Our customers film while diving, surfing and riding with a small action camera that is not waterproof. We need a waterproof housing for it, with a tilting mount and a quick-release buckle for the base they already have on a helmet or board.

1. Volume: 100,000 a year.
2. Camera: 59 mm wide, 41 high, 25 deep, 60 g. Seen from the front, the lens (20 across, 5 proud) is 14.5 right of the middle and 5.5 above it. It sees 125 degrees from a point 3 mm ahead of the camera's face. The 36 x 27 screen, mid-back, must stay visible and untouched.
3. Keys: 0.5 mm proud, needing 0.3 mm and 2 N. Two are on the left side, 15.5 behind the face and 5.85 above and below the middle. One is on top, 11.9 behind the face and 17.5 left. One is on the front, 19 left and 9 above. All must work at depth with at most 12 N from a finger, and water must not press them.
4. Dry at 30 m (3 bar), IP68, in salt water, -10 to 50 °C.
5. The camera goes in and out by hand with the housing on its mount; nothing comes off to be lost. A 50 N snag must not open it.
6. Tilt: at least 40 degrees each way, set by hand, held at 10 g. The joint follows the common finger mount: 3 mm fingers, 3.15 slots, 15 mm ends, M5 bolt.
7. Base: channel 28 mm wide, 4 high and 26 long; lips 25 apart above it; centre rail 8 wide and 5 high.
8. At most 100 mm wide, 95 high and 55 deep upright, and 110 g without camera.
9. Survives a 1 m drop. A scratch in front of the lens, or a worn seal at the opening, can be put right with spares and hand tools.
10. We make sports goods, with suppliers for machining, sheet metal, casting, plastics, rubber, springs, glass, textiles, fasteners and plating.

# The design

**What 30 m does to a small box**

Three bar is 0.3 MPa. On an opening large enough for this camera it makes over 700 N, so I want the water to push the large joints shut. Out of the water that help is gone, and the seals must work on the latch alone.

The user must see the screen, and the case must take a drop. I choose clear polycarbonate; acrylic is clear too, but more brittle. At 100,000 a year moulding is the obvious process, with 1 degree of draft on the main walls, which are 2.5 mm thick.

The camera slides in lens first through a full-size opening at the back. The door hinges below and latches on top. A side hinge would put the hook across the 70 mm width instead of the 52 mm height, so the door would bend over a longer span. On the key side, the latch would also have to share the wall with two buttons.

**A door that water closes**

A flat cord squeezed under the door is the simple seal. Round a mouth of 66.4 x 48.4 mm it would be 220 mm long, and at perhaps 1 N/mm it needs 220 N, much of it from the latch. I use a silicone sleeve on a ring of the door instead. Its thin lip stands 1.85 mm high in a 1.4 mm gap, so it folds by about a quarter. It leans toward the water, which presses it harder on the wall. The sleeve's nose also meets a shoulder inside. That gives a second seal, and a spring that holds the door against its hook.

At depth the door's rim lands on the body's rim. The load is 66.4 x 48.4 x 0.3, about 950 N after the corners, on roughly 240 mm² of rim: 4 MPa. The seal is squeezed no further.

The door panel is 3 mm thick and spans 60.6 x 42.6 mm inside its ring. As a simply supported plate it bows 0.078 x 0.3 x 42.6⁴ / (2300 x 3³) = 1.2 mm, at about 28 MPa against a yield of 62. The camera's back is 0.9 mm from the door, too little at the middle. I step the panel outward by 0.8 mm there, which leaves 1.7 mm over the screen.

Four foam pads push the camera forward onto rests. Ribs near the corners guide it with 0.3 mm a side, and leave the middle of the walls free to bow.

**Keeping the latch shut when the hook goes slack**

A plain snap hook would have to flex each time against the gasket's push. An over-centre latch pulls the door in with a small thumb force. A link turns on the body, and a cap on the link hooks behind a ridge on the door. When shut, the cap's pull passes 1.7 mm below the link's pin, so it holds the link down. To open, the link must first draw the door in by another 0.28 mm; the 0.3 mm gap left at the top of the rim allows that.

The link goes 18 degrees past centre, which is a lot. With a 13.8 mm link, 8 degrees would give only 0.05 mm of draw, less than the play in the pins.

Under water the door moves home and the hook loses its load, so geometry alone can't lock the latch. I add a spring catch to the link, whose nib reaches 0.8 mm in under a ledge on the body. The thumb pushes it aside before lifting. The link is acetal, which suits a part that bends and rubs; the cap is black polycarbonate.

**Four keys through the wall**

A 10 mm rubber diaphragm would be pushed in with 79 mm² x 0.3 = 24 N and would press the key by itself. A 3 mm plunger feels only 2.1 N. Its spring, of 0.55 mm wire with 2.5 active coils, gives about 1.2 N/mm: 4.8 N at rest and 7.1 N after the 1.9 mm stroke. Its ends are ground, so that its 4.5 coils close to 2.5 mm and fit in the 2.8 mm left there.

A 3 x 1.5 O-ring in a 5.5 mm gland is squeezed (1.5 - 1.25) / 1.5 = 17%. A nylon washer keeps it there, and an E-clip inside retains the turned 316 stainless plunger. The clip seats are sunk into the wall to keep the tips off the keys. Guard rings surround the heads, with slots to drain them.

At 30 m the walls bow and bring the tips closer. Sunk 0.6 mm like the side seats, the top one would leave its tip only 0.12 mm off the key with the camera at the top of its play, while the roof may bow 0.6. A front seat 0.9 mm deep would leave 0.15 against 0.5 of bow. I sink the top seat 0.7 mm deeper than the side ones and the front seat 1.5 mm, with pads outside that keep 1.9 mm of wall over both. When the camera sits low, 1.1 mm of gap, 0.3 of play and 0.3 of key travel make 1.7 mm at the top button, hence the 1.9 mm stroke. The side recesses run out toward the door. One as deep as the top's would cut the shoulder that the gasket's nose seals on, so the top recess is closed all round.

**A window that can be changed**

A window moulded in one with the case would scratch and could not be replaced. I use a bought toughened glass disc, 29 x 2 mm, under a black bezel. Eight screws come from inside into blind bosses, so no thread leads through the bezel. One silicone seal has a ring under the glass, squeezed 22%, and a bead at each screw, squeezed 25%.

At depth the glass sinks 0.1 mm onto a rim of the body. Supported at 25.6 mm, it sees 1.2 x 0.3 x (12.8 / 2)² = 15 MPa. The bezel's flare clears 140 degrees, so the required 125 stays clear when the camera sits off centre.

**Tilt and buckle**

The case has two fingers between the buckle's three. At 10 g, case and camera pull with 13 N, 33 mm above the bolt: 430 N·mm. Four friction faces at a 5 mm radius and a coefficient of 0.2 need 430 / (4 x 0.2 x 5) = 107 N of clamping. An M5 thread gives that for about 110 N·mm, plus what bends the outer fingers in. The knob's lobes are 20 mm across and stand out beyond the case's side, where a hand can turn them.

The buckle slides into the base on rails 27.6 mm across. Two spring arms carry barbs 31 mm across, which catch behind the 28 mm channel. Pinching the arms frees them.

**Making and assembling it**

Body, door, bezel, cap, link, buckle and knob are injection moulded, with slides for cross holes and buttons, and a lifter in the body's core for the top clip's recess. The two seals are compression moulded, with the flash kept off their sealing faces. Pads are die cut, springs coiled and the bolt cold headed. Pins are cut from wire with a short knurl, so that only its crests bite into the plastic. Glass, screws, clips, washers, O-rings and cap nut are bought.

The button parts go into the body first, then window, seal and bezel. The door gets its gasket and pads and is pinned on, followed by link and cap. The nut is heat-staked into the buckle and the bolt pressed into the knob. The thumbscrew then joins case and buckle.

**Check against the brief**

- Volume: met by the processes chosen; at a minute a shot, one cavity per plastic part needs about 1,700 hours.
- Camera and view: fit met, with 0.3 mm a side at the rests and 0.46 where the ribs' ramps begin. View met, with 140 degrees clear for a centred lens. Screen clearance isn't shown yet: the sum above leaves 0.5 mm at 30 m, but the door rests on the rim, where a 3 mm plate would span 67.9 x 49.9 mm and bow 2.2, more than the 1.7 there is. The ring stiffens it, so the bow must be worked out for the door as drawn, and the panel thickened if it touches.
- Keys: to be tested, both for force and at depth. I estimate 10.5 N at the finger, without the share that a guard ring takes: with the camera low, the top head ends 0.9 mm below its ring's rim, so that button is the one to test for force first. Water on the stem can't overcome the spring, but the walls bow too: I estimate 0.5 mm in the front wall and up to 0.6 in the roof. The front tip is 0.75 mm from its key, which leaves 0.25. The top tip is 1.1 from its key, or 0.8 with the camera at the top of its play, which leaves 0.2. The side tips are 0.48 from theirs, or 0.18 with the camera against that side. Their wall spans 44.5 mm where the roof spans 62.5, so it should bow about 0.6 x (44.5 / 62.5)⁴ = 0.15. That is close, and the bow of all three walls is the first thing to measure at depth. If the side wall bows past 0.18, its seats must be sunk deeper, in closed recesses like the top's.
- 30 m, IP68, salt and temperature: to be tested. The highest body stress is estimated at 48 MPa, in compression beside a bezel screw.
- Loading on the mount: met with the case upright. The door stays attached and swings 134 degrees, or about 105 over a flat board, and the camera slides out above it either way. Tilted right back, the door meets the buckle sooner, so the user may have to set the case upright first.
- 50 N snag: to be tested; I estimate that the catch holds 60 N.
- Tilt: range met, 48 and 53 degrees. Holding at 10 g is to be tested with wet fingers on the joint.
- Finger mount and base: met on their sizes: 3 mm fingers, 3.15 slots, 15 mm ends and M5; rails 27.6 x 3.8 in the 28 x 4 channel, arms 23 across between the lips, a groove at least 8.4 wide and 5.2 high over the centre rail, and 26.5 from barb to stop.
- Size: met, 87 wide, 83.5 high and 49 deep against 100, 95 and 55. Mass: met, 96 g against 110.
- Drop: to be tested. Replaceable window and seal: met, as eight screws free the glass and the gasket peels off the door.

Other weak spots remain. The gasket's push on the door could be anywhere from 40 to 90 N, and the latch's forces follow it. A side knock at the top of the case may begin to yield its mount fingers at about 85 N. With no friction, a rearward pull of about 77 N could cam the buckle's barbs out. Before release the push must be measured on first gaskets, and the buyer asked what knock and pull the mount must bear; if more than these, the fingers need wider roots and the barbs undercut faces. The knurled pin and bolt stress polycarbonate permanently, so first samples with the smallest holes need a stress-crack test.

design.py (build123d, millimetres) builds the pieces and their assembly, and ends with product, the parts list, where each made piece names the folder of its shop programs. Its other words: bodies: what moves as one, the first standing still; joins: how the copies of a body hold; joints: a tree, each at 0 in the pose drawn; after: joints that move first; holds_by: the pair that keeps a setting, or hand, or load; stops: copies that meet at the end of a range; followers: pushed along until they touch; springs: their two ends; order: each copy with the way it comes from, and how far; show: about six seconds of the product at work; stands: false if it is held, hung or bolted down; mounted: what a wall, door or bench holds; comes_out: pulls right out; pushed: stays until it is moved on; limbs: a latch, tab or flap that bends as part of its piece; carries: the load of its use; yearly: how many are made in a year; spec: the ratings, loads, sizes and flows of such a product; tolerances: datums, sizes and fits that matter, by piece.

FILE: design.py
"""Waterproof housing for an action camera, on a quick-release buckle."""
from math import acos, atan2, degrees, dist, hypot, radians, tan

from build123d import *


ADD, CUT, KEEP = Mode.ADD, Mode.SUBTRACT, Mode.INTERSECT
UP = (Align.CENTER, Align.CENTER, Align.MIN)
FROM_FRONT = (Align.MIN, Align.CENTER)
SIDES = (-1, 1)
wall, taper = 2.5, 1
fine_taper, floor_round = 0.6, 0.7

# Case: x from the thumbscrew toward the door, y and z from the middle of the camera
case_z = 48.5
front_x, ramp_x, collar_x, shoulder_x, rim_x, back_x = -16.4, 2.8, 5.7, 6.3, 10.3, 16
collar_h, collar_r, tub_h, mouth_h = 52, 7, 49.5, 48.4
collar_w, lead_in, lead_angle = 70, 0.75, 25  # the lead-in opens wider than the gasket's lip
front_round, back_round, ramp_round, ramp_angle, plinth_round = 2.8, 4, 3, 25, 1.3
floor_x, room_h = front_x + wall, tub_h - 2 * wall
camera_w, camera_h, camera_play = 59, 41, 0.3  # the play at the rests
rib_t, rib_z = 1.4, 18.2
rib_angle = 20  # leads the camera in
rib_y, rest_h, rest_l, room_round = 25.7, 1, 3.5, 1.3  # near the corners, so that the walls have room to bow at 30 m
sole_w, sole_t = 34, 0.7  # thickens the floor over the mount's fingers

# Door
door_t, groove_deep, ring_l, ring_h, ring_bore_h, ring_lead = 3, 2, 3.6, 45.6, 42.6, 0.45
screen = (40, 30, 1.5)
screen_panel, screen_step = (44, 34, 3.5), 0.8  # keeps the door off the camera's screen at 30 m
pad_d, pad_t, pad_x, pad_pitch = 5.5, 4, 10.8, (52, 35.5)
gasket_t, gasket_root_t, gasket_stretch, nose_squeeze, heel_t, heel_l = 0.7, 1, 0.35, 0.6, 1.65, 1.6
gasket_lip = [(8.4, gasket_t), (6.7, gasket_t), (7.85, 1.45), (7.55, 1.85), (5.75, 0.9)]  # x, and height over the ring
hinge, knuckle_r, gusset_top = (rim_x, -29.6), 2.4, (15.7, -23.2)
body_knuckle_y, body_knuckle_w, door_knuckle_y, door_knuckle_w = 16.7, 8, 23, 4

# Lens port: the flare clears a view of 140 degrees from 3 ahead of the camera's face
lens = (-14.5, 5.5)
plinth_x, screw_x = -18.4, -15
bezel_w, bezel_r, bezel_t, bezel_taper, bezel_round = 38.4, 5.5, 5.3, 2.5, 0.8
bezel_wall, port_d, aperture_d, flare_d, flare_angle = 1.6, 23, 26.5, 35, 140
glass_d, glass_t, glass_lift, glass_bore, glass_collar, seat_gap = 29, 2, 0.5, 29.4, 32.2, 0.1
seat_d, seal_d, seal_ear_d, seal_t, seal_ring_t = 25.6, 28.4, 5.4, 0.5, 2.3
seal_bead_d, seal_bead_t = 4, 1.2
seal_groove_d, seal_groove_deep, ear_pocket_d = 30.6, 1.3, 6
screw_d, screw_l, screw_head_d, screw_head_h = 1.7, 7, 3.2, 1.4
screw_out, screw_aside = 14.5, 8.5
screw_hole, screw_counterbore, pilot_d, pilot_l, boss_d, boss_h = 2, 3.5, 1.4, 4.1, 5.7, 0.4
screw_places = [(a * screw_out, b * screw_aside)[::way] for way in SIDES for a in SIDES for b in SIDES]

# Buttons: heights from the seat of the E-clip, which is sunk in the wall so that the tips clear keys 0.5 proud;
# the top and front seats are sunk deeper, as roof and front wall bow toward the keys at 30 m
side_button_x, side_button_pitch = 2.6, 11.7
top_button, front_button = (-1, 17.5), (19, 9)
stem_d, head_d, guard_d, guard_bore, guard_blend, guard_round, drain_w = 3, 10, 12.8, 10.5, 0.9, 0.4, 1.2
stem_bore, gland_d, gland_z, gland_lead, washer_z, well_z, guard_h = 3.2, 5.5, 1, 0.5, 2.8, 3.2, 8.4
tip_l, tip_point, head_t, head_round, root_round, neck_d, stroke = 1.25, 0.25, 1.2, 0.5, 0.2, 5.5, 1.9
clip_groove, clip_d, clip_t, clip_gap, groove_w, groove_break = 2.3, 6, 0.6, 1.9, 0.65, 0.2  # E-clip DIN 6799 2.3
clip_slide, clip_room, clip_sink, top_sink, front_sink = 3.7, 7, 0.6, 1.1, 1.5
washer_d, washer_bore, washer_t, washer_seat_d, cord_d = 7, 3.2, 0.5, 7.15, 1.5
spring_d, spring_wire, spring_coils, spring_l, spring_free = 7, 0.55, 2.5, 4.7, 8.7
spring_z = washer_z + washer_t
neck_z, head_z = spring_z + stroke, spring_z + spring_l

# Latch: the cap's pull, from hook to cap pin, passes 1.7 under the link pin. The gasket's nose springs the door against the hook;
# to pass dead centre the link must draw the door 0.28 further in, and at depth the water presses it home on the rim
cap_pin, hook = (-8.8, 29.7), (14, 28.3)
cap_top = [(-12.6, 32), (-3, 33.7), (7.5, 35), (14.3, 34.5)]
cap_skirt = [(17.6, 32), (18, 26.5), (16.8, 25.5), hook, (4.4, 28.2), (2.8, 26.9), (-12.1, 26.7)]
cap_nose_round, cap_round = 1.2, 0.6
latch_y, cap_w, cheek_t, cap_roof, roof_edge, cap_pull_angle = -6, 32, 3, 1.6, (3, 33), 49
link_pin = (5, 30.6)
link_l, link_slope = dist(cap_pin, link_pin), degrees(atan2(link_pin[1] - cap_pin[1], link_pin[0] - cap_pin[0]))
hook_h, hook_angle, hook_relief, ridge_w, ridge_t = 2, 30, 5, 25, 2.6  # only the hook's tip bears
door_draw, hook_play = 0.3, 0.05  # from the hook to home
ajar = degrees(door_draw / (hook[1] - hinge[1]))
link_w, link_barrel_w, link_slot_w, link_web, lip_l = 25.2, 17.2, 9.6, 2.4, 3.7
latch_lug_w, latch_lug_pitch, latch_lug_foot, stop_size = 3.7, 21.4, 8, (1.5, 4)
catch_t, catch_h, catch_head, catch_top, catch_notch = 1.4, 4.4, (7, 2.8), 3.8, 2.6
nib_w, nib_h, nib_l, catch_play, slot_end = 1, 1.8, 2, 0.2, -2.5
lip_x, catch_y = -link_l - lip_l, -catch_head[1] / 2
keeper_x, keeper_l, keeper_t, keeper_top = -10.2, 2.9, 3, 31.8
pin_d, pin_point, pin_free, pin_snug = 2, 0.3, 2.2, 2.05
pin_snug_band = (-0.03, 0.035)  # the plain shank passes the smallest hole, and the knurl bites in the largest
pin_shift = 0.08  # the latch's pins are fast in the link, which thrusts them against one side of their holes
knurl_rise, knurl_l = 0.14, 3  # straight knurls of 0.3 pitch, drawn at their crests: only these bite, spreading a hole by 0.014
hinge_pin_l, hinge_knurl_z, latch_knurl_z = 2 * door_knuckle_y + door_knuckle_w, 0.5, 4.5

# Action-camera finger mount: fingers 3 thick and 15 across in slots of 3.15, on an M5 bolt
pivot_z, finger_r, finger_t, finger_slot, finger_hole = 15.7, 7.5, 3, 3.15, 5.2
finger_pitch = finger_t + finger_slot
finger_root, buckle_finger_foot = (7.8, -9.8), 17
finger_round, finger_toe = 1.1, 2.8  # spread a side knock over the floor
nut_y = finger_pitch + finger_t / 2
knob_y = nut_y - 0.1
nut_af, nut_hex_h, nut_h, nut_dome_d, nut_thread_l = 8, 4, 10, 7.6, 6  # cap nut DIN 1587 M5
nut_boss_d, nut_boss_l, nut_pocket_af, nut_lip_d = 11.8, 4.8, 8.15, 7.9
bolt_d, bolt_pitch, bolt_l, bolt_thread_l, bolt_point, bolt_head_h = 5, 0.8, 50, 10, 0.5, 3.5
bolt_af, crown_d, crown_angle, dish_d, dish_floor_d, dish_deep = 9, 8.2, 20, 7.5, 6, 0.4
cross_l, cross_w, cross_deep = 5, 1.1, 2.2
knob_d, knob_waist, scallop_r, knob_round, socket_af, lobe_angle, hex_angle = 20, 14.6, 14, 0.6, 9.4, 57, 27
sleeve_d, sleeve_bore, sleeve_l, socket_l, lobe_l, flare_l, lobe_core_d = 10.5, 5.8, 30, 8.4, 3, 18, 2.5
shank_seat_d, shank_seat_band = 5.05, (-0.045, 0.03)  # a knurl under the bolt's head bites here

# Buckle for an action-camera quick-release base: half outlines from above, and the outline from the side
tip_x, barb_x, stop_x, tail_x = -30.5, -19.1, 7.4, 18.4
tip_y, arm_y, rail_y, buckle_y = 10, 11.5, 13.8, 15.5
grip = [(tip_x + 0.2, tip_y - 0.3), (-23.3, 12.9), (barb_x + 0.5, 12.3), (-15, arm_y)]
barb = [(tip_x, tip_y), (-24.6, 13.8), (barb_x, buckle_y)]
tail = [(stop_x, buckle_y), (13, 13.6), (tail_x, 7.5)]
buckle_top = [(tip_x, 7.5), (-22, 7.7), (-14, 9), (-7, 9.4), (0, 8.9), (11, 7.1), (15.6, 4.6), (tail_x + 0.1, 1)]
rail_x, rail_h, deck_h, tongue_x, tongue_round, buckle_round = -7.8, 3.8, 7.4, -25, 4, 0.5
rail_gap, rail_round = (-4.6, 2.2), 1.5  # the arm bends where its rail is broken
tongue_y, deck_y, jaw_y, grip_t, root_x, buckle_wall = 6.5, 7.9, 8.4, 2.2, 2, 2.2
arm_t, arm_neck_t, arm_stop_x = 2.4, 2, -14.5  # the tapered arm stops on the deck once its barb is free


def outline(high):
    """Width, height and corner radius of an outline that runs parallel to the collar."""
    inset = (collar_h - high) / 2
    return collar_w - 2 * inset, high, collar_r - inset


def lean(length, angle=taper):
    return length * tan(radians(angle))


def across(x, at=(0, 0), way=1):
    """The plane across the lens axis at x that looks back (1) or forward (-1)."""
    return Plane((x, *at), (0, way, 0), (way, 0, 0))


def along_y(centre, y, way=1):
    return Plane((centre[0], y, centre[1]), (1, 0, 0), (0, way, 0))


def down_from(z):
    return Plane((0, 0, z), (1, 0, 0), (0, 0, -1))


def prism(plane, length, angle=taper, mode=ADD, sketch=None):
    """Raises the last sketch from a plane, with draft."""
    solids = extrude(sketch, length, mode=Mode.PRIVATE).solids()
    add([plane * s.draft(s.faces().sort_by(Axis.Z)[1:-1], Plane.XY, angle) for s in solids], mode=mode)


def block(x0, x1, size, at=(0, 0), angle=taper, mode=ADD):
    """A rounded block along x that narrows from x0 to x1."""
    with BuildSketch() as base:
        RectangleRounded(*size)
    prism(across(x0, at, 1 if x1 > x0 else -1), abs(x1 - x0), angle, mode, base.sketch)


def plate(profile, y, thick, centre, pull, mode=ADD, edge_round=0):
    """A profile from the side, so thick at its centre, whose two faces have draft along the pull."""
    with BuildPart() as slab:
        extrude(Plane.XZ.offset(-y) * profile, thick / 2, both=True)
        draft(slab.faces().filter_by(Axis.Y), Plane((centre[0], 0, centre[1]), z_dir=pull), fine_taper)
        if edge_round:
            fillet(slab.faces().sort_by(SortBy.AREA)[-2:].edges(), edge_round)
    add(slab.part, mode=mode)


def eye(centre, radius, *feet):
    """A round end with straight flanks down to its feet, which are given anticlockwise."""
    spokes = [Vector(foot) - Vector(centre) for foot in (feet[0], feet[-1])]
    first, last = [Vector(centre) + (v.normalized() * radius).rotate(Axis.Z, side * degrees(acos(radius / v.length)))
                   for v, side in zip(spokes, SIDES)]
    with BuildSketch() as profile:
        with BuildLine():
            Polyline(first, *feet, last)
            TangentArc(last, first, tangent=last - Vector(feet[-1]))
        make_face()
    return profile.sketch


def cross_hole(centre, d, y=0, length=collar_w):
    with Locations(along_y(centre, y)):
        Cylinder(d / 2, length, mode=CUT)


def up_hook(height, angle=hook_angle):
    return hook[0] + lean(height, angle), hook[1] + height


def eared(d, ear_d, bore):
    """A ring round the lens with an ear at each screw."""
    with BuildSketch() as flat:
        Circle(d / 2)
        with Locations(*screw_places):
            Circle(ear_d / 2)
        fillet([v for v in flat.vertices() if abs(hypot(v.X, v.Y) - d / 2) < 0.01 < abs(v.Y)], 0.8)
        Circle(bore / 2, mode=CUT)
    return flat.sketch


pivot = (0, pivot_z - case_z)
cap_pull = Vector(0, 0, 1).rotate(Axis.Y, cap_pull_angle)
lug_hole, cap_hole = (link_pin[0] - pin_shift, link_pin[1]), (cap_pin[0] + pin_shift, cap_pin[1])
side_seat = outline(room_h)[0] / 2 + clip_sink - lean(shoulder_x - side_button_x + clip_d / 2)
top_seat = room_h / 2 + top_sink
front_seat = floor_x - front_sink
buttons = {
    "up button": along_y((side_button_x, side_button_pitch / 2), side_seat),
    "down button": along_y((side_button_x, -side_button_pitch / 2), side_seat),
    "shutter button": Plane((*top_button, top_seat), (1, 0, 0), (0, 0, 1)),
    "power button": across(front_seat, front_button, -1),
}


def button_guard():
    r, skin = guard_d / 2, wall - clip_sink
    foot, blend = (r + guard_blend, skin - 0.4), (r + 0.1, skin + guard_blend)
    with BuildPart() as guard:
        with BuildSketch(Plane.XZ) as half:
            with BuildLine():
                Polyline(blend, (r, guard_h), (0, guard_h), (0, skin / 3), (foot[0], skin / 3), foot)
                RadiusArc(foot, blend, 2 * guard_blend)
            make_face()
            fillet(half.vertices().sort_by_distance((r, guard_h))[0], guard_round)
        revolve()
    return guard.part


def clip_pad():
    """Makes up the wall outside the top and front clip seats, which are sunk deeper."""
    foot = guard_d + 2 * guard_blend + 0.2
    with BuildPart() as pad:
        with BuildSketch():
            with Locations((-clip_slide / 4, 0)):
                RectangleRounded(foot + clip_slide / 2, foot, clip_d / 2)
        prism(Plane.XY, wall - clip_sink)
    return pad.part


def button_bore():
    """Stem bore, O-ring gland with its lead-in, the washer's seat, the well for spring and head, and the slot that drains its floor."""
    gland, washer, well = gland_d / 2, washer_seat_d / 2, guard_bore / 2
    with BuildPart() as bore:
        with BuildSketch(Plane.XZ):
            Polygon((0, -gland_z), (stem_bore / 2, -gland_z), (stem_bore / 2, gland_z), (gland, gland_z), (gland, washer_z - gland_lead),
                    (gland + lean(gland_lead, 30), washer_z), (washer, washer_z), (washer, well_z),
                    (well - lean(guard_h - well_z, fine_taper), well_z), (well, guard_h), (0, guard_h), align=None)
        revolve()
        with BuildSketch():
            Rectangle(drain_w, guard_d + 1)
        prism(down_from(guard_h), guard_h - well_z)
    return bore.part


def camera_room():
    """The inside of the tub with the recesses for the buttons' clips, less the sole and the ramped ribs that locate the camera."""
    room_w, channel = outline(room_h)[0], (clip_room, clip_room, clip_sink)
    slide, inward = clip_slide + clip_room / 2, clip_room / 2 - clip_sink
    with BuildPart() as ribs:
        for side in SIDES:
            block(floor_x, shoulder_x, (collar_w, rib_t, 0.3), (0, side * rib_z), fine_taper)
            block(floor_x, shoulder_x, (rib_t, collar_h, 0.3), (side * rib_y, 0), fine_taper)
        block(floor_x, shoulder_x, (sole_w, 2 * (sole_t + lean(shoulder_x - floor_x)), sole_t), (0, -room_h / 2))
        block(floor_x + rest_h, shoulder_x, (camera_w + 2 * camera_play, camera_h + 2 * camera_play, 1), angle=-fine_taper, mode=CUT)
        block(shoulder_x, shoulder_x - 4, (room_w + 0.2, room_h + 0.2, 2), angle=rib_angle, mode=CUT)
        block(floor_x + rest_h, floor_x, (camera_w - 2 * rest_l, camera_h + camera_play, 0.3), mode=CUT)
    with BuildPart() as room:
        block(shoulder_x, floor_x, outline(room_h))
        fillet(room.faces().sort_by(Axis.X)[0].edges(), room_round)
        for side in SIDES:
            block(shoulder_x, side_button_x - slide, channel, (room_w / 2 - inward, side * side_button_pitch / 2))
        # the top recess is closed, so that it doesn't cut the shoulder under the gasket's nose
        with BuildSketch():
            with Locations((top_button[0] - clip_slide / 2, top_button[1])):
                RectangleRounded(clip_room + clip_slide, clip_room, clip_d / 2)
        prism(Plane.XY.offset(room_h / 2 - 1), top_sink + 1)
        block(floor_x, front_seat, (clip_room + clip_slide, clip_room, clip_d / 2), (front_button[0] + clip_slide / 2, front_button[1]))
        add(ribs.part, mode=CUT)
    return room.part


def keeper():
    """The post, flared at its foot, whose square ledge holds the link's catch down; its ramp pushes the catch aside as the latch shuts."""
    foot, ledge, face = tub_h / 2 - 0.5, cap_pin[1] + catch_play, nib_w + catch_play
    back, nose, flare_z, top = face + keeper_t, keeper_x - keeper_l, foot + 0.7, keeper_top + 1
    with BuildPart() as post:
        with BuildSketch() as front:
            Polygon((face, flare_z), (face - 1.2, foot), (back + 1.5, foot), (back + 0.3, flare_z), (back, keeper_top), (face + 0.2, keeper_top),
                    (catch_play, ledge + 0.3), (catch_play, ledge), (face, ledge), align=None)
            levels = front.vertices().group_by(Axis.Y)
            fillet([*levels[1], *levels[-1]], floor_round)
            mirror(about=Plane.YZ, mode=Mode.REPLACE)
        prism(across(keeper_x + 0.5, (latch_y, 0), -1), 2 * keeper_l, fine_taper)
        with BuildSketch(Plane.XZ) as side:
            Polygon((nose - 1.8, foot), (keeper_x, foot), (keeper_x - lean(top - foot), top), (nose, top), (nose, flare_z), align=None)
            fillet(side.vertices().group_by(Axis.Y)[1], finger_round)
        extrude(amount=cap_w, both=True, mode=KEEP)
    return post.part


def make_body():
    guard, pad, bore, room, post = button_guard(), clip_pad(), button_bore(), camera_room(), keeper()
    plinth_w, in_wall, in_collar = tub_h - 2 * lens[1], tub_h / 2 - 0.5, collar_h / 2 - 1
    ramp_h, inset = collar_h - 2 * lean(rim_x - collar_x), lean(shoulder_x - floor_x - 1) + 0.05
    toe = (finger_root[1] - finger_toe, -in_wall), (finger_root[1] + 0.5, -in_wall - finger_toe)
    finger = eye(pivot, finger_r, (finger_root[0], -in_wall), *toe)
    knuckle = eye(hinge, knuckle_r, (rim_x, -collar_h / 2), (rim_x, -in_collar), (shoulder_x, -in_collar))
    latch_lug = eye(link_pin, knuckle_r, *[(link_pin[0] + side * latch_lug_foot / 2, in_wall) for side in SIDES])
    with BuildPart() as body:
        # tub, collar with its ramp, and the lens plinth, which is flush with roof and side
        block(shoulder_x, front_x, outline(tub_h))
        fillet(body.faces().sort_by(Axis.X)[0].edges(), front_round)
        block(rim_x, collar_x, outline(collar_h))
        block(collar_x, ramp_x, outline(ramp_h), angle=ramp_angle)
        fillet(body.edges().filter_by(Plane.YZ).filter_by_position(Axis.X, ramp_x, shoulder_x), ramp_round)
        block(floor_x + 1, plinth_x, (plinth_w - 2 * inset, plinth_w - 2 * inset, outline(tub_h)[2] - inset), lens)
        fillet(body.edges(Select.NEW), plinth_round)
        # mount fingers with round roots, hinge knuckles, latch lugs, the link's stops and keeper, button guards
        for side in SIDES:
            plate(finger, side * finger_pitch / 2, finger_t, pivot, (0, 0, -1))
            fillet(body.edges(Select.NEW), finger_round)
            plate(knuckle, side * body_knuckle_y, body_knuckle_w, hinge, (-1, 0, 0))
            plate(latch_lug, latch_y + side * latch_lug_pitch / 2, latch_lug_w, link_pin, (0, 0, 1))
            fillet(body.edges(Select.NEW), floor_round)
        with BuildSketch():
            with GridLocations(0, latch_lug_pitch, 1, 2):
                Rectangle(*stop_size)
        prism(Plane((cap_pin[0], latch_y, in_wall)), cap_pin[1] - knuckle_r - in_wall)
        add(post)
        with Locations(buttons["shutter button"], buttons["power button"]):
            add(pad)
        with Locations(*buttons.values()):
            add(guard)
            add(bore, mode=CUT)
        # camera room, and the mouth that the gasket seals in
        add(room, mode=CUT)
        block(rim_x, shoulder_x, outline(mouth_h), mode=CUT)
        block(rim_x, rim_x - 2, outline(mouth_h + 2 * lead_in), angle=lead_angle, mode=CUT)
        # lens port: the seal's groove, whose inner wall rises as the seat that bears the glass at depth
        port = across(plinth_x, lens, -1)
        extrude(port * eared(seal_groove_d, ear_pocket_d, seat_d), -seal_groove_deep, mode=CUT)
        with Locations(port):
            Cylinder(seat_d / 2, glass_lift - seat_gap, align=UP)
        with Locations(across(floor_x + room_round, lens)):
            Hole(port_d / 2, 3 * wall)
            with Locations(*screw_places):
                CounterBoreHole(screw_hole / 2, screw_counterbore / 2, floor_x + room_round - screw_x, 2 * wall)
        cross_hole(pivot, finger_hole)
        cross_hole(hinge, pin_free)
        cross_hole(lug_hole, pin_free, latch_y, link_w + 1)
    return body.part

def make_door():
    knuckle = eye(hinge, knuckle_r, gusset_top, (rim_x, gusset_top[1]), (rim_x, -collar_h / 2))
    ridge_x, crest = hook[0] - ridge_t, up_hook(hook_h)
    with BuildPart() as door:
        block(rim_x, back_x, outline(collar_h))
        fillet(door.faces().sort_by(Axis.X)[-1].edges(), back_round)
        # hinge knuckles, and the undercut ridge for the latch
        for side in SIDES:
            plate(knuckle, side * door_knuckle_y, door_knuckle_w, hinge, (1, 0, 0))
        cross_hole(hinge, pin_snug)
        with BuildSketch() as ridge:
            with Locations((-door_draw - hook_play, 0)):
                Polygon((ridge_x, mouth_h / 2), (hook[0], mouth_h / 2), hook, crest, (ridge_x, crest[1] + 0.1), align=None)
        plate(ridge.sketch, latch_y, ridge_w, hook, (1, 0, 0))
        # gasket groove and ring, screen window, pad pockets
        block(rim_x, rim_x + groove_deep, outline(mouth_h), mode=CUT)
        block(rim_x + groove_deep, rim_x - ring_l, outline(ring_h), angle=fine_taper)
        block(rim_x - ring_l, back_x - door_t, outline(ring_bore_h), mode=CUT)
        fillet(door.faces().sort_by_distance((rim_x, 0, 0))[0].edges(), floor_round)
        block(rim_x - ring_l, rim_x, outline(ring_bore_h + 2 * ring_lead), angle=rib_angle, mode=CUT)
        block(back_x, back_x + screen_step, screen_panel, angle=45)
        block(back_x - door_t, back_x - door_t + screen_step, screen, angle=45, mode=CUT)
        with Locations(across(pad_x)), GridLocations(*pad_pitch, 2, 2):
            Cylinder(pad_d / 2 + 0.1, pad_t, align=UP, mode=CUT)
    return door.part


def make_door_gasket():
    """A sleeve that is stretched onto the door's ring, drawn as moulded: its heel grips in the groove, its thin lip seals in the mouth,
    and its nose seals on the shoulder and loads the latch."""
    inside, heel_x, nose_x = ring_h / 2 - gasket_stretch, rim_x + groove_deep, shoulder_x - nose_squeeze
    heel = [(heel_x, 0), (heel_x, heel_t - 0.4), (heel_x - 0.5, heel_t), (heel_x - heel_l, heel_t), (heel_x - heel_l, gasket_root_t)]
    with BuildSketch(across(heel_x)) as loop:
        RectangleRounded(*outline(2 * inside))
    with BuildPart() as gasket:
        with BuildSketch(Plane.XZ):
            with Locations((0, inside)):
                Polygon(*heel, *gasket_lip, (nose_x, gasket_t), (nose_x, 0), align=None)
        sweep(path=loop.sketch.wire())
    return gasket.part

def make_bezel():
    with BuildPart() as bezel:
        with BuildSketch():
            RectangleRounded(bezel_w, bezel_w, bezel_r)
        prism(Plane.XY, bezel_t, bezel_taper)
        fillet(bezel.faces().sort_by(Axis.Z)[-1].edges(), bezel_round)
        with BuildSketch():
            RectangleRounded(bezel_w - 2 * bezel_wall, bezel_w - 2 * bezel_wall, bezel_r - bezel_wall)
            Circle(glass_collar / 2, mode=CUT)
            with PolarLocations(screw_aside, 4):
                Rectangle(boss_d + 0.2, bezel_w, mode=CUT)
        prism(Plane.XY, bezel_t - bezel_wall - 0.4, mode=CUT)
        # the bosses enter the body's pockets, where they centre the bezel and press the seal's beads
        with Locations(down_from(0)), Locations(*screw_places):
            Cylinder(boss_d / 2, boss_h, align=UP)
        Cylinder(glass_bore / 2, 2 * (glass_lift + glass_t), mode=CUT)
        with Locations((0, 0, bezel_t)):
            CounterSinkHole(aperture_d / 2, flare_d / 2, counter_sink_angle=flare_angle)
        with BuildSketch():
            with Locations(*screw_places):
                Circle(pilot_d / 2)
        prism(Plane.XY.offset(-boss_h), boss_h + pilot_l, fine_taper, CUT)
    return bezel.part


def make_window_seal():
    """A raised ring under the glass and a bead round each screw, on thin ears that locate it and leave room to spread; drawn unsqueezed."""
    with BuildPart() as seal:
        extrude(eared(seal_d, seal_ear_d, seat_d), seal_t)
        add(ring(seal_d, seal_ring_t, seat_d))
        with Locations(*screw_places):
            Cylinder(seal_bead_d / 2, seal_bead_t, align=UP)
            Hole(screw_d / 2)
    return seal.part


def cap_room():
    """Side profile of the room under the cap's roof, which ends at the hook."""
    roof = [(x, z - cap_roof) for x, z in cap_top[2:]]
    front, top, bottom = cap_top[0][0] - 2, cap_top[2][1], tub_h / 2
    with BuildSketch() as room:
        with BuildLine():
            Spline(roof_edge, *roof)
            Polyline(roof[-1], up_hook(hook_h + 0.5, hook_angle + hook_relief), hook, (hook[0], bottom),
                     (front, bottom), (front, top), (roof_edge[0], top), roof_edge)
        make_face()
    return room.sketch


def make_latch_cap():
    with BuildPart() as cap:
        with BuildSketch(Plane.XZ) as side:
            with BuildLine():
                Spline(*cap_top)
                Polyline(cap_top[-1], *cap_skirt, cap_top[0])
            make_face()
            fillet(side.vertices().sort_by(Axis.X)[0], cap_nose_round)
        extrude(amount=cap_w / 2, both=True)
        fillet([e for e in cap.faces().filter_by(Axis.Y).edges() if e.center().Z > hook[1]], cap_round)
        plate(cap_room(), 0, cap_w - 2 * cheek_t, link_pin, cap_pull, mode=CUT)
        cross_hole(cap_hole, pin_free)
    return cap.part


def catch():
    """A spring arm whose head lies on the cap pin and is pushed aside by the thumb; the nib on its side locks under the keeper."""
    with BuildSketch() as arm:
        with Locations((lip_x, 0)):
            Rectangle(slot_end - lip_x, catch_t, align=FROM_FRONT)
            Rectangle(*catch_head, align=FROM_FRONT)
        with Locations((slot_end - 0.3, 0)):
            Rectangle(-slot_end, catch_head[1] + floor_round, align=FROM_FRONT)
        fillet([v for v in arm.vertices() if abs(v.Y) < 0.6 * catch_t], 0.6)
    with BuildPart() as part:
        for parting in (Plane.XY, down_from(0)):
            prism(parting, catch_h / 2, fine_taper, sketch=arm.sketch)
        with BuildSketch():
            with Locations((lip_x + 0.2, 0)):
                RectangleRounded(catch_head[0] - 0.4, catch_head[1] - 0.4, 0.3, align=FROM_FRONT)
        prism(Plane.XY, catch_top, fine_taper)
        fillet(part.faces().sort_by(Axis.Z)[-1].edges(), 0.25)
        with BuildSketch(Plane.XZ):
            with Locations((-link_l, pin_free / 2)):
                RectangleRounded(catch_notch, catch_h, floor_round, align=(Align.CENTER, Align.MAX))
        extrude(amount=catch_head[1], both=True, mode=CUT)
        with BuildSketch(across(lip_x + 0.2, (-catch_y, 0))):
            Polygon((-0.5, 0), (-0.5, -nib_h), (0, -nib_h), (nib_w, -0.4), (nib_w, 0), align=None)
        extrude(amount=nib_l)
    return Pos(Y=catch_y) * part.part


def make_latch_link():
    """Built round the link pin: a barrel between the body's lugs, two eyes on the cap pin with lips to lift by, and the catch between them."""
    with BuildSketch() as room:
        with GridLocations(0, link_barrel_w + latch_lug_foot, 1, 2):
            RectangleRounded(latch_lug_foot, latch_lug_foot, floor_round)
        with Locations((slot_end + lip_x, 0)):
            RectangleRounded(-lip_x, link_slot_w, floor_round, align=FROM_FRONT)
    arm = catch()
    with BuildPart() as link:
        with BuildSketch(Plane.XZ):
            with Locations((lip_x / 2, 0)):
                SlotOverall(-lip_x, link_web)
            with Locations((-link_l, 0), (0, 0)):
                Circle(knuckle_r)
        extrude(amount=link_w / 2, both=True)
        for parting in (Plane.XY, down_from(0)):
            prism(parting, 2 * knuckle_r, -fine_taper, CUT, room.sketch)
        add(arm)
        for x in (-link_l, 0):
            cross_hole((x, 0), pin_snug)
    return link.part


def buckle_side():
    with BuildSketch(Plane.XZ) as side:
        with BuildLine():
            Spline(*buckle_top)
            Polyline(buckle_top[-1], (buckle_top[-1][0], -1), (tip_x - 2, -1), (tip_x - 2, buckle_top[0][1]), buckle_top[0])
        make_face()
    return side.sketch


def buckle_gap():
    """From above, the forked gap that frees the two spring arms from the tongue."""
    inside = [(tip_x + grip_t, jaw_y), *[(x, y - grip_t) for x, y in grip[1:3]]]
    straight, root = (grip[3][0], arm_y - arm_neck_t), (root_x, arm_y - arm_t)
    with BuildSketch() as gap:
        with BuildLine():
            Polyline((tip_x - 1, 0), (tip_x - 1, jaw_y), inside[0])
            ThreePointArc(*inside)
            TangentArc(straight, inside[-1], tangent=(-1, 0))
            Line(straight, root)
            TangentArc(root, (root_x, deck_y), tangent=(1, 0))
            Polyline((root_x, deck_y), (arm_stop_x, deck_y), (arm_stop_x - deck_y + tongue_y, tongue_y), (tongue_x, tongue_y), (tongue_x, 0))
            mirror(about=Plane.XZ)
        make_face()
    return gap.sketch


def buckle_rail():
    """From above, the rail along one side; it runs into the arm with round corners."""
    root_y, (gap_front, gap_rear) = arm_y - 0.15, rail_gap
    with BuildSketch() as rail:
        Polygon((rail_x - rail_round, 0), (stop_x + 1, 0), (stop_x + 1, rail_y), (gap_rear + 1, rail_y), (gap_rear, root_y), (gap_front, root_y),
                (gap_front - 0.3, rail_y), (rail_x + 1, rail_y), (rail_x, root_y), (rail_x - rail_round, root_y), align=None)
        fillet(rail.vertices().group_by(Axis.Y)[1].sort_by(Axis.X)[1:], rail_round)
    return rail.sketch


def buckle_coring():
    """The groove for the base's centre rail, which widens under the fingers and the tail."""
    w, high = buckle_wall, deck_h - buckle_wall
    steps = [(tongue_x - 1, tongue_y), (-finger_r, deck_y), (root_x + 1 + w, arm_y), (stop_x + w, tail[1][1])]
    with BuildPart() as coring:
        for x, y in steps:
            with BuildSketch():
                with Locations(((x + tail_x) / 2, 0)):
                    RectangleRounded(tail_x - x, 2 * (y - w), 1)
            prism(Plane.XY, high)
        with BuildSketch(Plane.XZ):
            Polygon((tip_x, 0), (tail[1][0] + 1.1, 0), (tail[1][0] + 1, high - 2), (stop_x + w, high), (tip_x, high), align=None)
        extrude(amount=buckle_y, both=True, mode=KEEP)
    return coring.part


def make_buckle():
    centre, foot_x = (0, pivot_z), buckle_finger_foot / 2
    finger = eye(centre, finger_r, (-foot_x, deck_h - 1), (foot_x, deck_h - 1))
    coring, rail = buckle_coring(), buckle_rail()
    with BuildPart() as buckle:
        # grips, arms and tail
        with BuildSketch():
            with BuildLine():
                Line((grip[0][0], 0), grip[0])
                ThreePointArc(*grip[:3])
                TangentArc(grip[3], grip[2], tangent=(-1, 0))
                Polyline(grip[3], (stop_x, arm_y), tail[0])
                ThreePointArc(*tail)
                Line(tail[-1], (tail_x, 0))
                mirror(about=Plane.XZ)
            make_face()
        prism(Plane.XY, deck_h + 3, fine_taper)
        extrude(buckle_side(), buckle_y, both=True, mode=KEEP)
        fillet(buckle.faces().filter_by(GeomType.EXTRUSION).edges(), buckle_round)
        # barbs and rails, which run in the base's grooves
        with BuildSketch():
            with BuildLine():
                ThreePointArc(*barb)
                Polyline(barb[-1], (barb_x, 0), (tip_x, 0), barb[0])
            make_face()
            add(rail)
            mirror(about=Plane.XZ)
        prism(Plane.XY, rail_h)
        prism(Plane.XY, deck_h + 3, fine_taper, CUT, buckle_gap())
        # the tongue with its round nose, and the floor between the fingers
        with BuildSketch(Plane.XZ):
            with BuildLine():
                nose = RadiusArc((tongue_x, deck_h - tongue_round), (tongue_x + tongue_round, deck_h), tongue_round)
                Polyline(nose @ 1, (-finger_r, deck_h), (1 - finger_r, pivot_z), (tongue_x - 1, pivot_z), nose @ 0 - (0.5, 0), nose @ 0)
            make_face()
        extrude(amount=deck_y + 0.5, both=True, mode=CUT)
        with Locations((0, 0, deck_h)):
            Box(2 * tail_x, 2 * finger_pitch, deck_h, align=UP, mode=CUT)
        add(coring, mode=CUT)
        # fingers, the nut's boss, whose rim is heat-staked over the hexagon, and the knob's seat
        for k in (-1, 0, 1):
            plate(finger, k * finger_pitch, finger_t, centre, (0, 0, 1), edge_round=buckle_round)
        with BuildSketch():
            Circle(nut_boss_d / 2)
        prism(along_y(centre, finger_pitch), finger_t / 2 + nut_boss_l)
        with BuildSketch(along_y(centre, nut_y)):
            RegularPolygon(nut_pocket_af / 2, 6, major_radius=False)
        extrude(amount=nut_hex_h, mode=CUT)
        cross_hole(centre, nut_lip_d, nut_y + nut_boss_l, nut_boss_l)
        cross_hole(centre, sleeve_d + 0.5, -knob_y - 0.5, 1)
        cross_hole(centre, finger_hole)
    return buckle.part


def make_knob():
    top, seat_r, seat_z = sleeve_l + socket_l, shank_seat_d / 2, sleeve_l - knurl_l
    waist = (sleeve_d / 2 + lean(top - flare_l, fine_taper), top - flare_l)
    with BuildPart() as knob:
        with BuildSketch() as lobes:
            Circle(knob_d / 2)
            with PolarLocations(knob_waist / 2 + scallop_r, 4, 45):
                Circle(scallop_r, mode=CUT)
            fillet([v for v in lobes.vertices() if hypot(v.X, v.Y) > knob_d / 2 - 0.01], 1)
        extrude(amount=top)
        draft(knob.faces().sort_by(Axis.Z)[1:-1], down_from(top), taper)
        fillet(knob.faces().sort_by(Axis.Z)[-1].edges(), knob_round)
        # the lobes run out into the sleeve, round a tapered bore that grips the shank under the head
        with BuildSketch(Plane.XZ):
            with BuildLine():
                flare = Spline(waist, (knob_d / 2, top - lobe_l), tangents=((lean(1, fine_taper), 1), (0.4, 1)))
                Polyline(flare @ 1, (knob_d / 2 + 1, top), (seat_r, top), (seat_r, seat_z), (sleeve_bore / 2 - lean(seat_z, fine_taper), seat_z),
                         (sleeve_bore / 2, 0), (sleeve_d / 2, 0), waist)
            make_face()
        revolve(mode=KEEP)
        with BuildSketch():
            with PolarLocations(knob_waist / 2, 4):
                Circle(lobe_core_d / 2)
        prism(Plane.XY.offset(waist[1]), flare_l - 2, mode=CUT)
        # the socket that turns the bolt's head
        with BuildSketch():
            RegularPolygon(socket_af / 2, 6, major_radius=False, rotation=lobe_angle - hex_angle)
        prism(down_from(top), socket_l, fine_taper, CUT)
    return knob.part


def make_bolt():
    """M5, with an indented hexagon head, whose corners are chamfered, and a cross recess."""
    with BuildPart() as bolt:
        with Locations((0, 0, -bolt_l)):
            Cylinder(bolt_d / 2, bolt_l, align=UP)
        chamfer(bolt.edges().sort_by(Axis.Z)[0], bolt_point)
        with Locations(down_from(0)):
            Cylinder((bolt_d + knurl_rise) / 2, knurl_l, align=UP)
        with BuildSketch():
            RegularPolygon(bolt_af / 2, 6, major_radius=False)
        extrude(amount=bolt_head_h)
        with BuildSketch(Plane.XZ):
            with Locations((crown_d / 2, bolt_head_h)):
                Polygon((0, 0), (2, -lean(2, crown_angle)), (2, 0), align=None)
        revolve(mode=CUT)
        with Locations(down_from(bolt_head_h)):
            Cone(dish_d / 2, dish_floor_d / 2, dish_deep, align=UP, mode=CUT)
            Box(cross_l, cross_w, cross_deep, align=UP, mode=CUT)
            Box(cross_w, cross_l, cross_deep, align=UP, mode=CUT)
    return bolt.part


def make_plunger():
    with BuildPart() as plunger:
        for d, z0, z1 in ((stem_d, -tip_l, -clip_t), (clip_groove, -clip_t, groove_w - clip_t), (stem_d, groove_w - clip_t, neck_z),
                          (neck_d, neck_z, head_z), (head_d, head_z, head_z + head_t)):
            with Locations((0, 0, z0)):
                Cylinder(d / 2, z1 - z0, align=UP)
        chamfer(plunger.edges().sort_by(Axis.Z)[0], tip_point)
        # the O-ring rides over this flank of the groove as the stem goes in
        chamfer(plunger.edges().filter_by(GeomType.CIRCLE).filter_by_position(Axis.Z, 0, clip_t).sort_by(SortBy.RADIUS)[-1], groove_break)
        fillet(plunger.edges().sort_by(Axis.Z)[-1], head_round)
        fillet([face.inner_wires()[0].edge() for face in plunger.faces().filter_by(Plane.XY).sort_by(Axis.Z)[-3:-1]], root_round)
    return plunger.part


def pin(length, knurl_z):
    """Goes in knurl last: its plain shank slides through the holes, and only the knurl grips."""
    with BuildPart() as rod:
        Cylinder(pin_d / 2, length, align=UP)
        chamfer(rod.edges().filter_by(GeomType.CIRCLE), pin_point)
        with Locations((0, 0, knurl_z)):
            Cylinder((pin_d + knurl_rise) / 2, knurl_l, align=UP)
    return rod.part


def ring(d, high, bore=0):
    with BuildPart() as disc:
        Cylinder(d / 2, high, align=UP)
        if bore:
            Hole(bore / 2)
    return disc.part


def make_hinge_pin():
    return pin(hinge_pin_l, hinge_knurl_z)


def make_cap_pin():
    return pin(cap_w, latch_knurl_z)


def make_link_pin():
    return pin(link_w, latch_knurl_z)


def make_door_pad():
    return ring(pad_d, pad_t)


def make_button_spring():
    """The room that the coil takes as fitted."""
    return ring(spring_d, spring_l, spring_d - 2 * spring_wire)


def make_window():
    return ring(glass_d, glass_t)


def make_button_washer():
    return ring(washer_d, washer_t, washer_bore)


def make_button_o_ring():
    with BuildPart() as o_ring:
        Torus((stem_d + cord_d) / 2, cord_d / 2)
    return o_ring.part


def make_e_clip():
    with BuildPart() as clip:
        with BuildSketch():
            Circle(clip_d / 2)
            Circle(clip_groove / 2, mode=CUT)
            Rectangle(clip_d, clip_gap, align=FROM_FRONT, mode=CUT)
        extrude(amount=clip_t)
    return clip.part


def make_bezel_screw():
    with BuildPart() as screw:
        with BuildSketch(Plane.XZ) as half:
            Polygon((0, -screw_l), (0.15, -screw_l), (screw_d / 2, 0.8 * screw_d - screw_l), (screw_d / 2, 0),
                    (screw_head_d / 2, 0), (screw_head_d / 2, screw_head_h), (0, screw_head_h), align=None)
            fillet(half.vertices().sort_by_distance((screw_head_d, screw_head_h))[0], 0.6)
        revolve()
        with Locations((0, 0, screw_head_h)), PolarLocations(0, 2, angular_range=180):
            Box(screw_d, 0.4, screw_head_h, mode=CUT)
    return screw.part


def make_cap_nut():
    with BuildPart() as nut:
        Cylinder(nut_dome_d / 2, nut_h, align=UP)
        fillet(nut.edges().sort_by(Axis.Z)[-1], nut_dome_d / 2 - 0.2)
        with BuildSketch():
            RegularPolygon(nut_af / 2, 6, major_radius=False)
        extrude(amount=nut_hex_h)
        Cylinder(bolt_d / 2, nut_thread_l, align=UP, mode=CUT)
    return nut.part


case = Location((0, 0, case_z))
door_place = case * Pos(hinge[0], 0, hinge[1]) * Rot(Y=ajar) * Pos(-hinge[0], 0, -hinge[1])
link_place = case * Location((link_pin[0], latch_y, link_pin[1]), (0, -link_slope, 0))
seats = [case * seat.location for seat in buttons.values()]

if __name__ == "__main__":
    port = case * across(plinth_x, lens, -1).location
    thumbscrew = along_y((0, pivot_z), -knob_y, -1).location
    plunger, spring, washer, o_ring, clip = make_plunger(), make_button_spring(), make_button_washer(), make_button_o_ring(), make_e_clip()
    screw, pad = make_bezel_screw(), make_door_pad()
    assembly = Compound(children=[
        Location() * make_buckle(),  # Buckle-1
        along_y((0, pivot_z), nut_y).location * make_cap_nut(),  # Cap nut-1
        thumbscrew * Rot(Z=lobe_angle) * make_knob(),  # Knob-1
        thumbscrew * Location((0, 0, sleeve_l), hex_angle) * make_bolt(),  # Bolt-1
        case * make_body(),  # Body-1
        port * Pos(Z=-seal_groove_deep) * make_window_seal(),  # Window seal-1
        port * Pos(Z=glass_lift) * make_window(),  # Window-1
        port * make_bezel(),  # Bezel-1
        *[case * across(screw_x, lens).location * Pos(*place) * screw for place in screw_places],  # Bezel screw
        *[seat * Pos(Z=gland_z + cord_d / 2) * o_ring for seat in seats],  # Button O-ring
        *[seat * Pos(Z=washer_z) * washer for seat in seats],  # Button washer
        *[seat * Pos(Z=spring_z) * spring for seat in seats],  # Button spring
        *[seat * plunger for seat in seats],  # Plunger
        *[seat * Pos(Z=-clip_t) * clip for seat in seats],  # E-clip
        door_place * make_door(),  # Door-1
        door_place * make_door_gasket(),  # Door gasket-1
        *[door_place * across(pad_x).location * place * pad for place in GridLocations(*pad_pitch, 2, 2)],  # Door pad
        case * along_y(hinge, -hinge_pin_l / 2).location * make_hinge_pin(),  # Hinge pin-1
        link_place * make_latch_link(),  # Latch link-1
        case * along_y(link_pin, latch_y - link_w / 2).location * make_link_pin(),  # Link pin-1
        case * Pos(Y=latch_y) * make_latch_cap(),  # Latch cap-1
        case * along_y(cap_pin, latch_y - cap_w / 2).location * make_cap_pin(),  # Cap pin-1
    ])


def made(folder, material, finish, **more):
    return {"folder": folder, "material": material, "finish": finish, **more}


def copies(name, count):
    return [f"{name}-{n + 1}" for n in range(count)]


def on_case(point):
    return [point[0], 0, point[1] + case_z]


def put(names, way, travel):
    return {"put": [names] if isinstance(names, str) else names, "from": way, "travel": travel}


def held(d, band, *places):
    """Bores that are held to a band, each by a point on its axis."""
    return {"features": [{"at": at, "d": d, "size": band} for at in places]}


X, Y, Z = Vector(1, 0, 0), Vector(0, 1, 0), Vector(0, 0, 1)
numbered = [(n + 1, name, Plane(seats[n])) for n, name in enumerate(buttons)]
black, steel = "#1c1c1c plastic", "stainless steel"
catch_root = slot_end - 1
tilt, cap_swing, door_open, link_over, catch_bend, pinch = (-53, 48), (-180, 1.5), 134, 160, 5.5, 5  # ranges, in degrees
link_up, cap_slack, cap_up = 70, -32.5, -130  # where the hand holds the latch to free the door

product = {
    "name": "Waterproof action camera housing",
    "yearly": 100000,
    "pieces": {
        "Body": made("body", "PC", "clear"),
        "Door": made("door", "PC", "clear"),
        "Door gasket": made("door_gasket", "silicone", "#a8a8a8 rubber"),
        "Door pad": made("door_pad", "foam", "#c8c8c8 rubber"),
        "Bezel": made("bezel", "PC", black),
        "Window seal": made("window_seal", "silicone", "#707070 rubber"),
        "Latch cap": made("latch_cap", "PC", black),
        "Latch link": made("latch_link", "acetal (POM)", black),
        "Buckle": made("buckle", "PC", black, set=True),
        "Knob": made("knob", "PC", black),
        "Bolt": made("bolt", "stainless steel 316", steel, threads=[
            {"male": True, "d": bolt_d, "pitch": bolt_pitch, "from": [0, 0, -bolt_l], "to": [0, 0, bolt_thread_l - bolt_l]}]),
        "Plunger": made("plunger", "stainless steel 316", steel),
        "Button spring": made("button_spring", "stainless steel 316", steel),
        "Hinge pin": made("hinge_pin", "stainless steel 316", steel),
        "Cap pin": made("cap_pin", "stainless steel 316", steel),
        "Link pin": made("link_pin", "stainless steel 316", steel),
        "Window": {"bought": f"toughened glass disc {glass_d} x {glass_t}", "material": "glass", "finish": "clear", "grams": 3},
        "Bezel screw": {"bought": f"TAPPING {screw_d}x{screw_l}", "material": "stainless steel 316", "finish": steel},
        "Button O-ring": {"bought": f"ORING {stem_d}x{cord_d}", "material": "rubber NBR"},
        "Button washer": {"bought": f"NYLON M{stem_d}"},
        "E-clip": {"bought": f"DIN6799 {clip_groove}", "material": "stainless steel 316", "finish": steel},
        "Cap nut": {"bought": f"DIN1587 M{bolt_d}", "material": "stainless steel 316", "finish": steel},
    },

    "bodies": {
        "buckle": ["Buckle-1", "Cap nut-1"],
        "thumbscrew": ["Knob-1", "Bolt-1"],
        "case": ["Body-1", "Window seal-1", "Window-1", "Bezel-1", *copies("Bezel screw", 8),
                 *copies("Button O-ring", 4), *copies("Button washer", 4), *copies("Button spring", 4)],
        "door": ["Door-1", "Door gasket-1", "Hinge pin-1", *copies("Door pad", 4)],
        "link": ["Latch link-1", "Link pin-1", "Cap pin-1"],
        "cap": ["Latch cap-1"],
        **{name: [f"Plunger-{n}", f"E-clip-{n}"] for n, name, _ in numbered},
    },
    "joins": [
        ["Buckle-1", "Cap nut-1", "stake"],
        ["Bolt-1", "Knob-1", "press"], ["Hinge pin-1", "Door-1", "press"],
        ["Link pin-1", "Latch link-1", "press"], ["Cap pin-1", "Latch link-1", "press"],
        ["Door gasket-1", "Door-1", "press"],  # its heel is squeezed in the groove, and it peels out for cleaning
        *[[name, "Door-1", "glue"] for name in copies("Door pad", 4)],
        *[[f"E-clip-{n}", f"Plunger-{n}", "snap"] for n, _, _ in numbered],
        *[[name, "Body-1", "press"] for name in copies("Button O-ring", 4)],  # squeezed in the gland, kept by the washer
    ],
    "joints": [
        {"name": "thumbscrew", "type": "screw", "on": "buckle", "moves": "thumbscrew", "at": on_case(pivot), "axis": -Y,
         "pitch": bolt_pitch, "range": [0, 7 * 360], "comes_out": True},  # half a turn past 0 bends the fingers shut
        {"name": "tilt", "type": "hinge", "on": "buckle", "moves": "case", "at": on_case(pivot), "axis": Y, "range": tilt,
         "after": {"thumbscrew": 360}, "holds_by": ["Buckle-1", "Body-1"]},
        {"name": "latch", "type": "hinge", "on": "case", "moves": "link", "at": on_case(link_pin), "axis": Y, "range": [0, link_over],
         "after": {"catch": catch_bend, "door": -ajar},  # the link itself draws the door in as it passes dead centre
         "holds_by": ["Body-1", "Latch link-1"]},  # the catch locks it shut; once open it swings freely
        {"name": "hook", "type": "hinge", "on": "link", "moves": "cap", "at": on_case(cap_pin), "axis": Y, "range": cap_swing,
         "holds_by": "hand"},  # free when open; when shut, the door's undercut ridge holds it
        {"name": "door", "type": "hinge", "on": "case", "moves": "door", "at": on_case(hinge), "axis": Y, "range": [-ajar, door_open],
         "after": {"latch": link_up, "hook": cap_up}, "holds_by": ["Latch cap-1", "Door-1"]},  # off the buckle it opens to 165
        *[{"name": name, "type": "slide", "on": "case", "moves": name, "at": seat.origin, "axis": -seat.z_dir, "range": [0, stroke]}
          for _, name, seat in numbered],
    ],
    "followers": [{"joint": "hook", "between": ["Latch cap-1", "Door-1"], "pushed": True}],
    "stops": [
        {"joint": "door", "at": -ajar, "between": ["Door-1", "Body-1"]},
        {"joint": "door", "at": door_open, "between": ["Door-1", "Buckle-1"]},
        {"joint": "latch", "at": 0, "between": ["Latch link-1", "Body-1"]},
        *[{"joint": name, "at": 0, "between": [f"E-clip-{n}", "Body-1"]} for n, name, _ in numbered],
        *[{"joint": name, "at": stroke, "between": [f"Plunger-{n}", f"Button washer-{n}"]} for n, name, _ in numbered],
    ],
    "limbs": [
        {"name": "catch", "of": "Latch link-1", "box": [[lip_x - 1, 0.3 - link_slot_w / 2, -catch_top], [catch_root, 2 * nib_w, catch_top + 1]],
         "at": (link_place * Pos(catch_root, catch_y)).position, "axis": Plane(link_place).z_dir, "range": [0, catch_bend]},
        *[{"name": name, "of": "Buckle-1", "box": [[tip_x - 1, y0, -1], [root_x, y1, pivot_z - nut_boss_d / 2 - 0.2]],
           "at": [root_x, side * (arm_y - arm_t / 2), 0], "axis": side * Z, "range": [0, pinch]}
          for name, side, y0, y1 in (("near arm", -1, -buckle_y - 1, 0.2 - jaw_y), ("far arm", 1, jaw_y - 0.2, buckle_y + 1))],
    ],
    "springs": [{"copy": f"Button spring-{n}", "from": ["case", seat.offset(spring_z).origin], "to": [name, seat.offset(head_z).origin]}
                for n, name, seat in numbered],
    "order": [
        {"put": ["Cap nut-1"]}, put("Buckle-1", -Y, 15),
        {"group": "door", "steps": [{"put": ["Door-1"]}, put("Door gasket-1", -X, 15), put(copies("Door pad", 4), -X, 15)]},
        {"group": "case", "steps": [
            {"put": ["Body-1"]},
            *[step for n, _, seat in numbered for step in (
                *[put(f"{piece}-{n}", seat.z_dir, 15) for piece in ("Button O-ring", "Button washer", "Button spring", "Plunger")],
                {"put": [f"E-clip-{n}"], "path": [-clip_slide * seat.x_dir, -5 * seat.z_dir, 40 * X]})],
            {"group": "port", "steps": [{"put": ["Bezel-1"]}, put("Window-1", X, 15)]},
            put("Window seal-1", -X, 15), put("@port", -X, 15), put(copies("Bezel screw", 8), X, 40),
            put("@door", X, 20), put("Hinge pin-1", -Y, 65),
            put("Latch link-1", Z, 15), put("Link pin-1", -Y, 45),
            put("Latch cap-1", cap_pull, 20), put("Cap pin-1", -Y, 50)]},
        put("@case", Z, 25),
        {"group": "thumbscrew", "steps": [{"put": ["Knob-1"]}, put("Bolt-1", -Y, 65)]},
        put("@thumbscrew", -Y, 55),
    ],
    "show": [
        {"move": {"catch": catch_bend, "door": -ajar}, "seconds": 0.2},
        {"move": {"latch": link_up, "hook": cap_slack}, "seconds": 0.5},
        {"move": {"catch": 0, "hook": cap_up}, "seconds": 0.4},
        {"move": {"door": door_open}, "seconds": 1},
        {"move": {"door": -ajar}, "seconds": 1},
        {"move": {"catch": catch_bend, "hook": cap_slack}, "seconds": 0.4},
        {"move": {"latch": 0, "hook": 0}, "seconds": 0.5},
        {"move": {"catch": 0, "door": 0}, "seconds": 0.1},
        {"move": {"thumbscrew": 360}, "seconds": 0.4},
        {"move": {"tilt": -30}, "seconds": 0.5},
        {"move": {"thumbscrew": 0}, "seconds": 0.4},
        {"move": dict.fromkeys(buttons, stroke), "seconds": 0.4},
        {"move": dict.fromkeys(buttons, 0), "seconds": 0.4},
        {"move": {"near arm": pinch, "far arm": pinch}, "seconds": 0.3},
        {"move": {"near arm": 0, "far arm": 0}, "seconds": 0.3},
    ],
    "tolerances": {
        "Door": held(pin_snug, pin_snug_band, *[(hinge[0], side * door_knuckle_y, hinge[1]) for side in SIDES]),
        "Latch link": held(pin_snug, pin_snug_band, (0, 0, 0), *[(-link_l, side * link_barrel_w / 2, 0) for side in SIDES]),
        "Knob": held(shank_seat_d, shank_seat_band, (0, 0, sleeve_l - knurl_l / 2)),
    },
    "carries": [{"on": ["Body-1"], "newtons": 13}],  # the case with a camera of 60 g, at 10 g
    "spec": {"ip": 68, "use": "outdoor, wet", "celsius": [-10, 50], "drop_mm": 1000, "size": [49, 87, 83.5], "grams": 96,
             "loads": [{"in": "Body-1", "bar": 3}, {"in": "Door-1", "bar": 3}],  # 30 m of water, which presses from outside
             "work": [{"drive": name, "by": "finger", "out": name, "travel": stroke, "newtons": 2} for name in buttons]},  # the camera's keys
    "stands": False,
    "mounted": ["Buckle-1"],  # it clicks into a base on a helmet or board
}
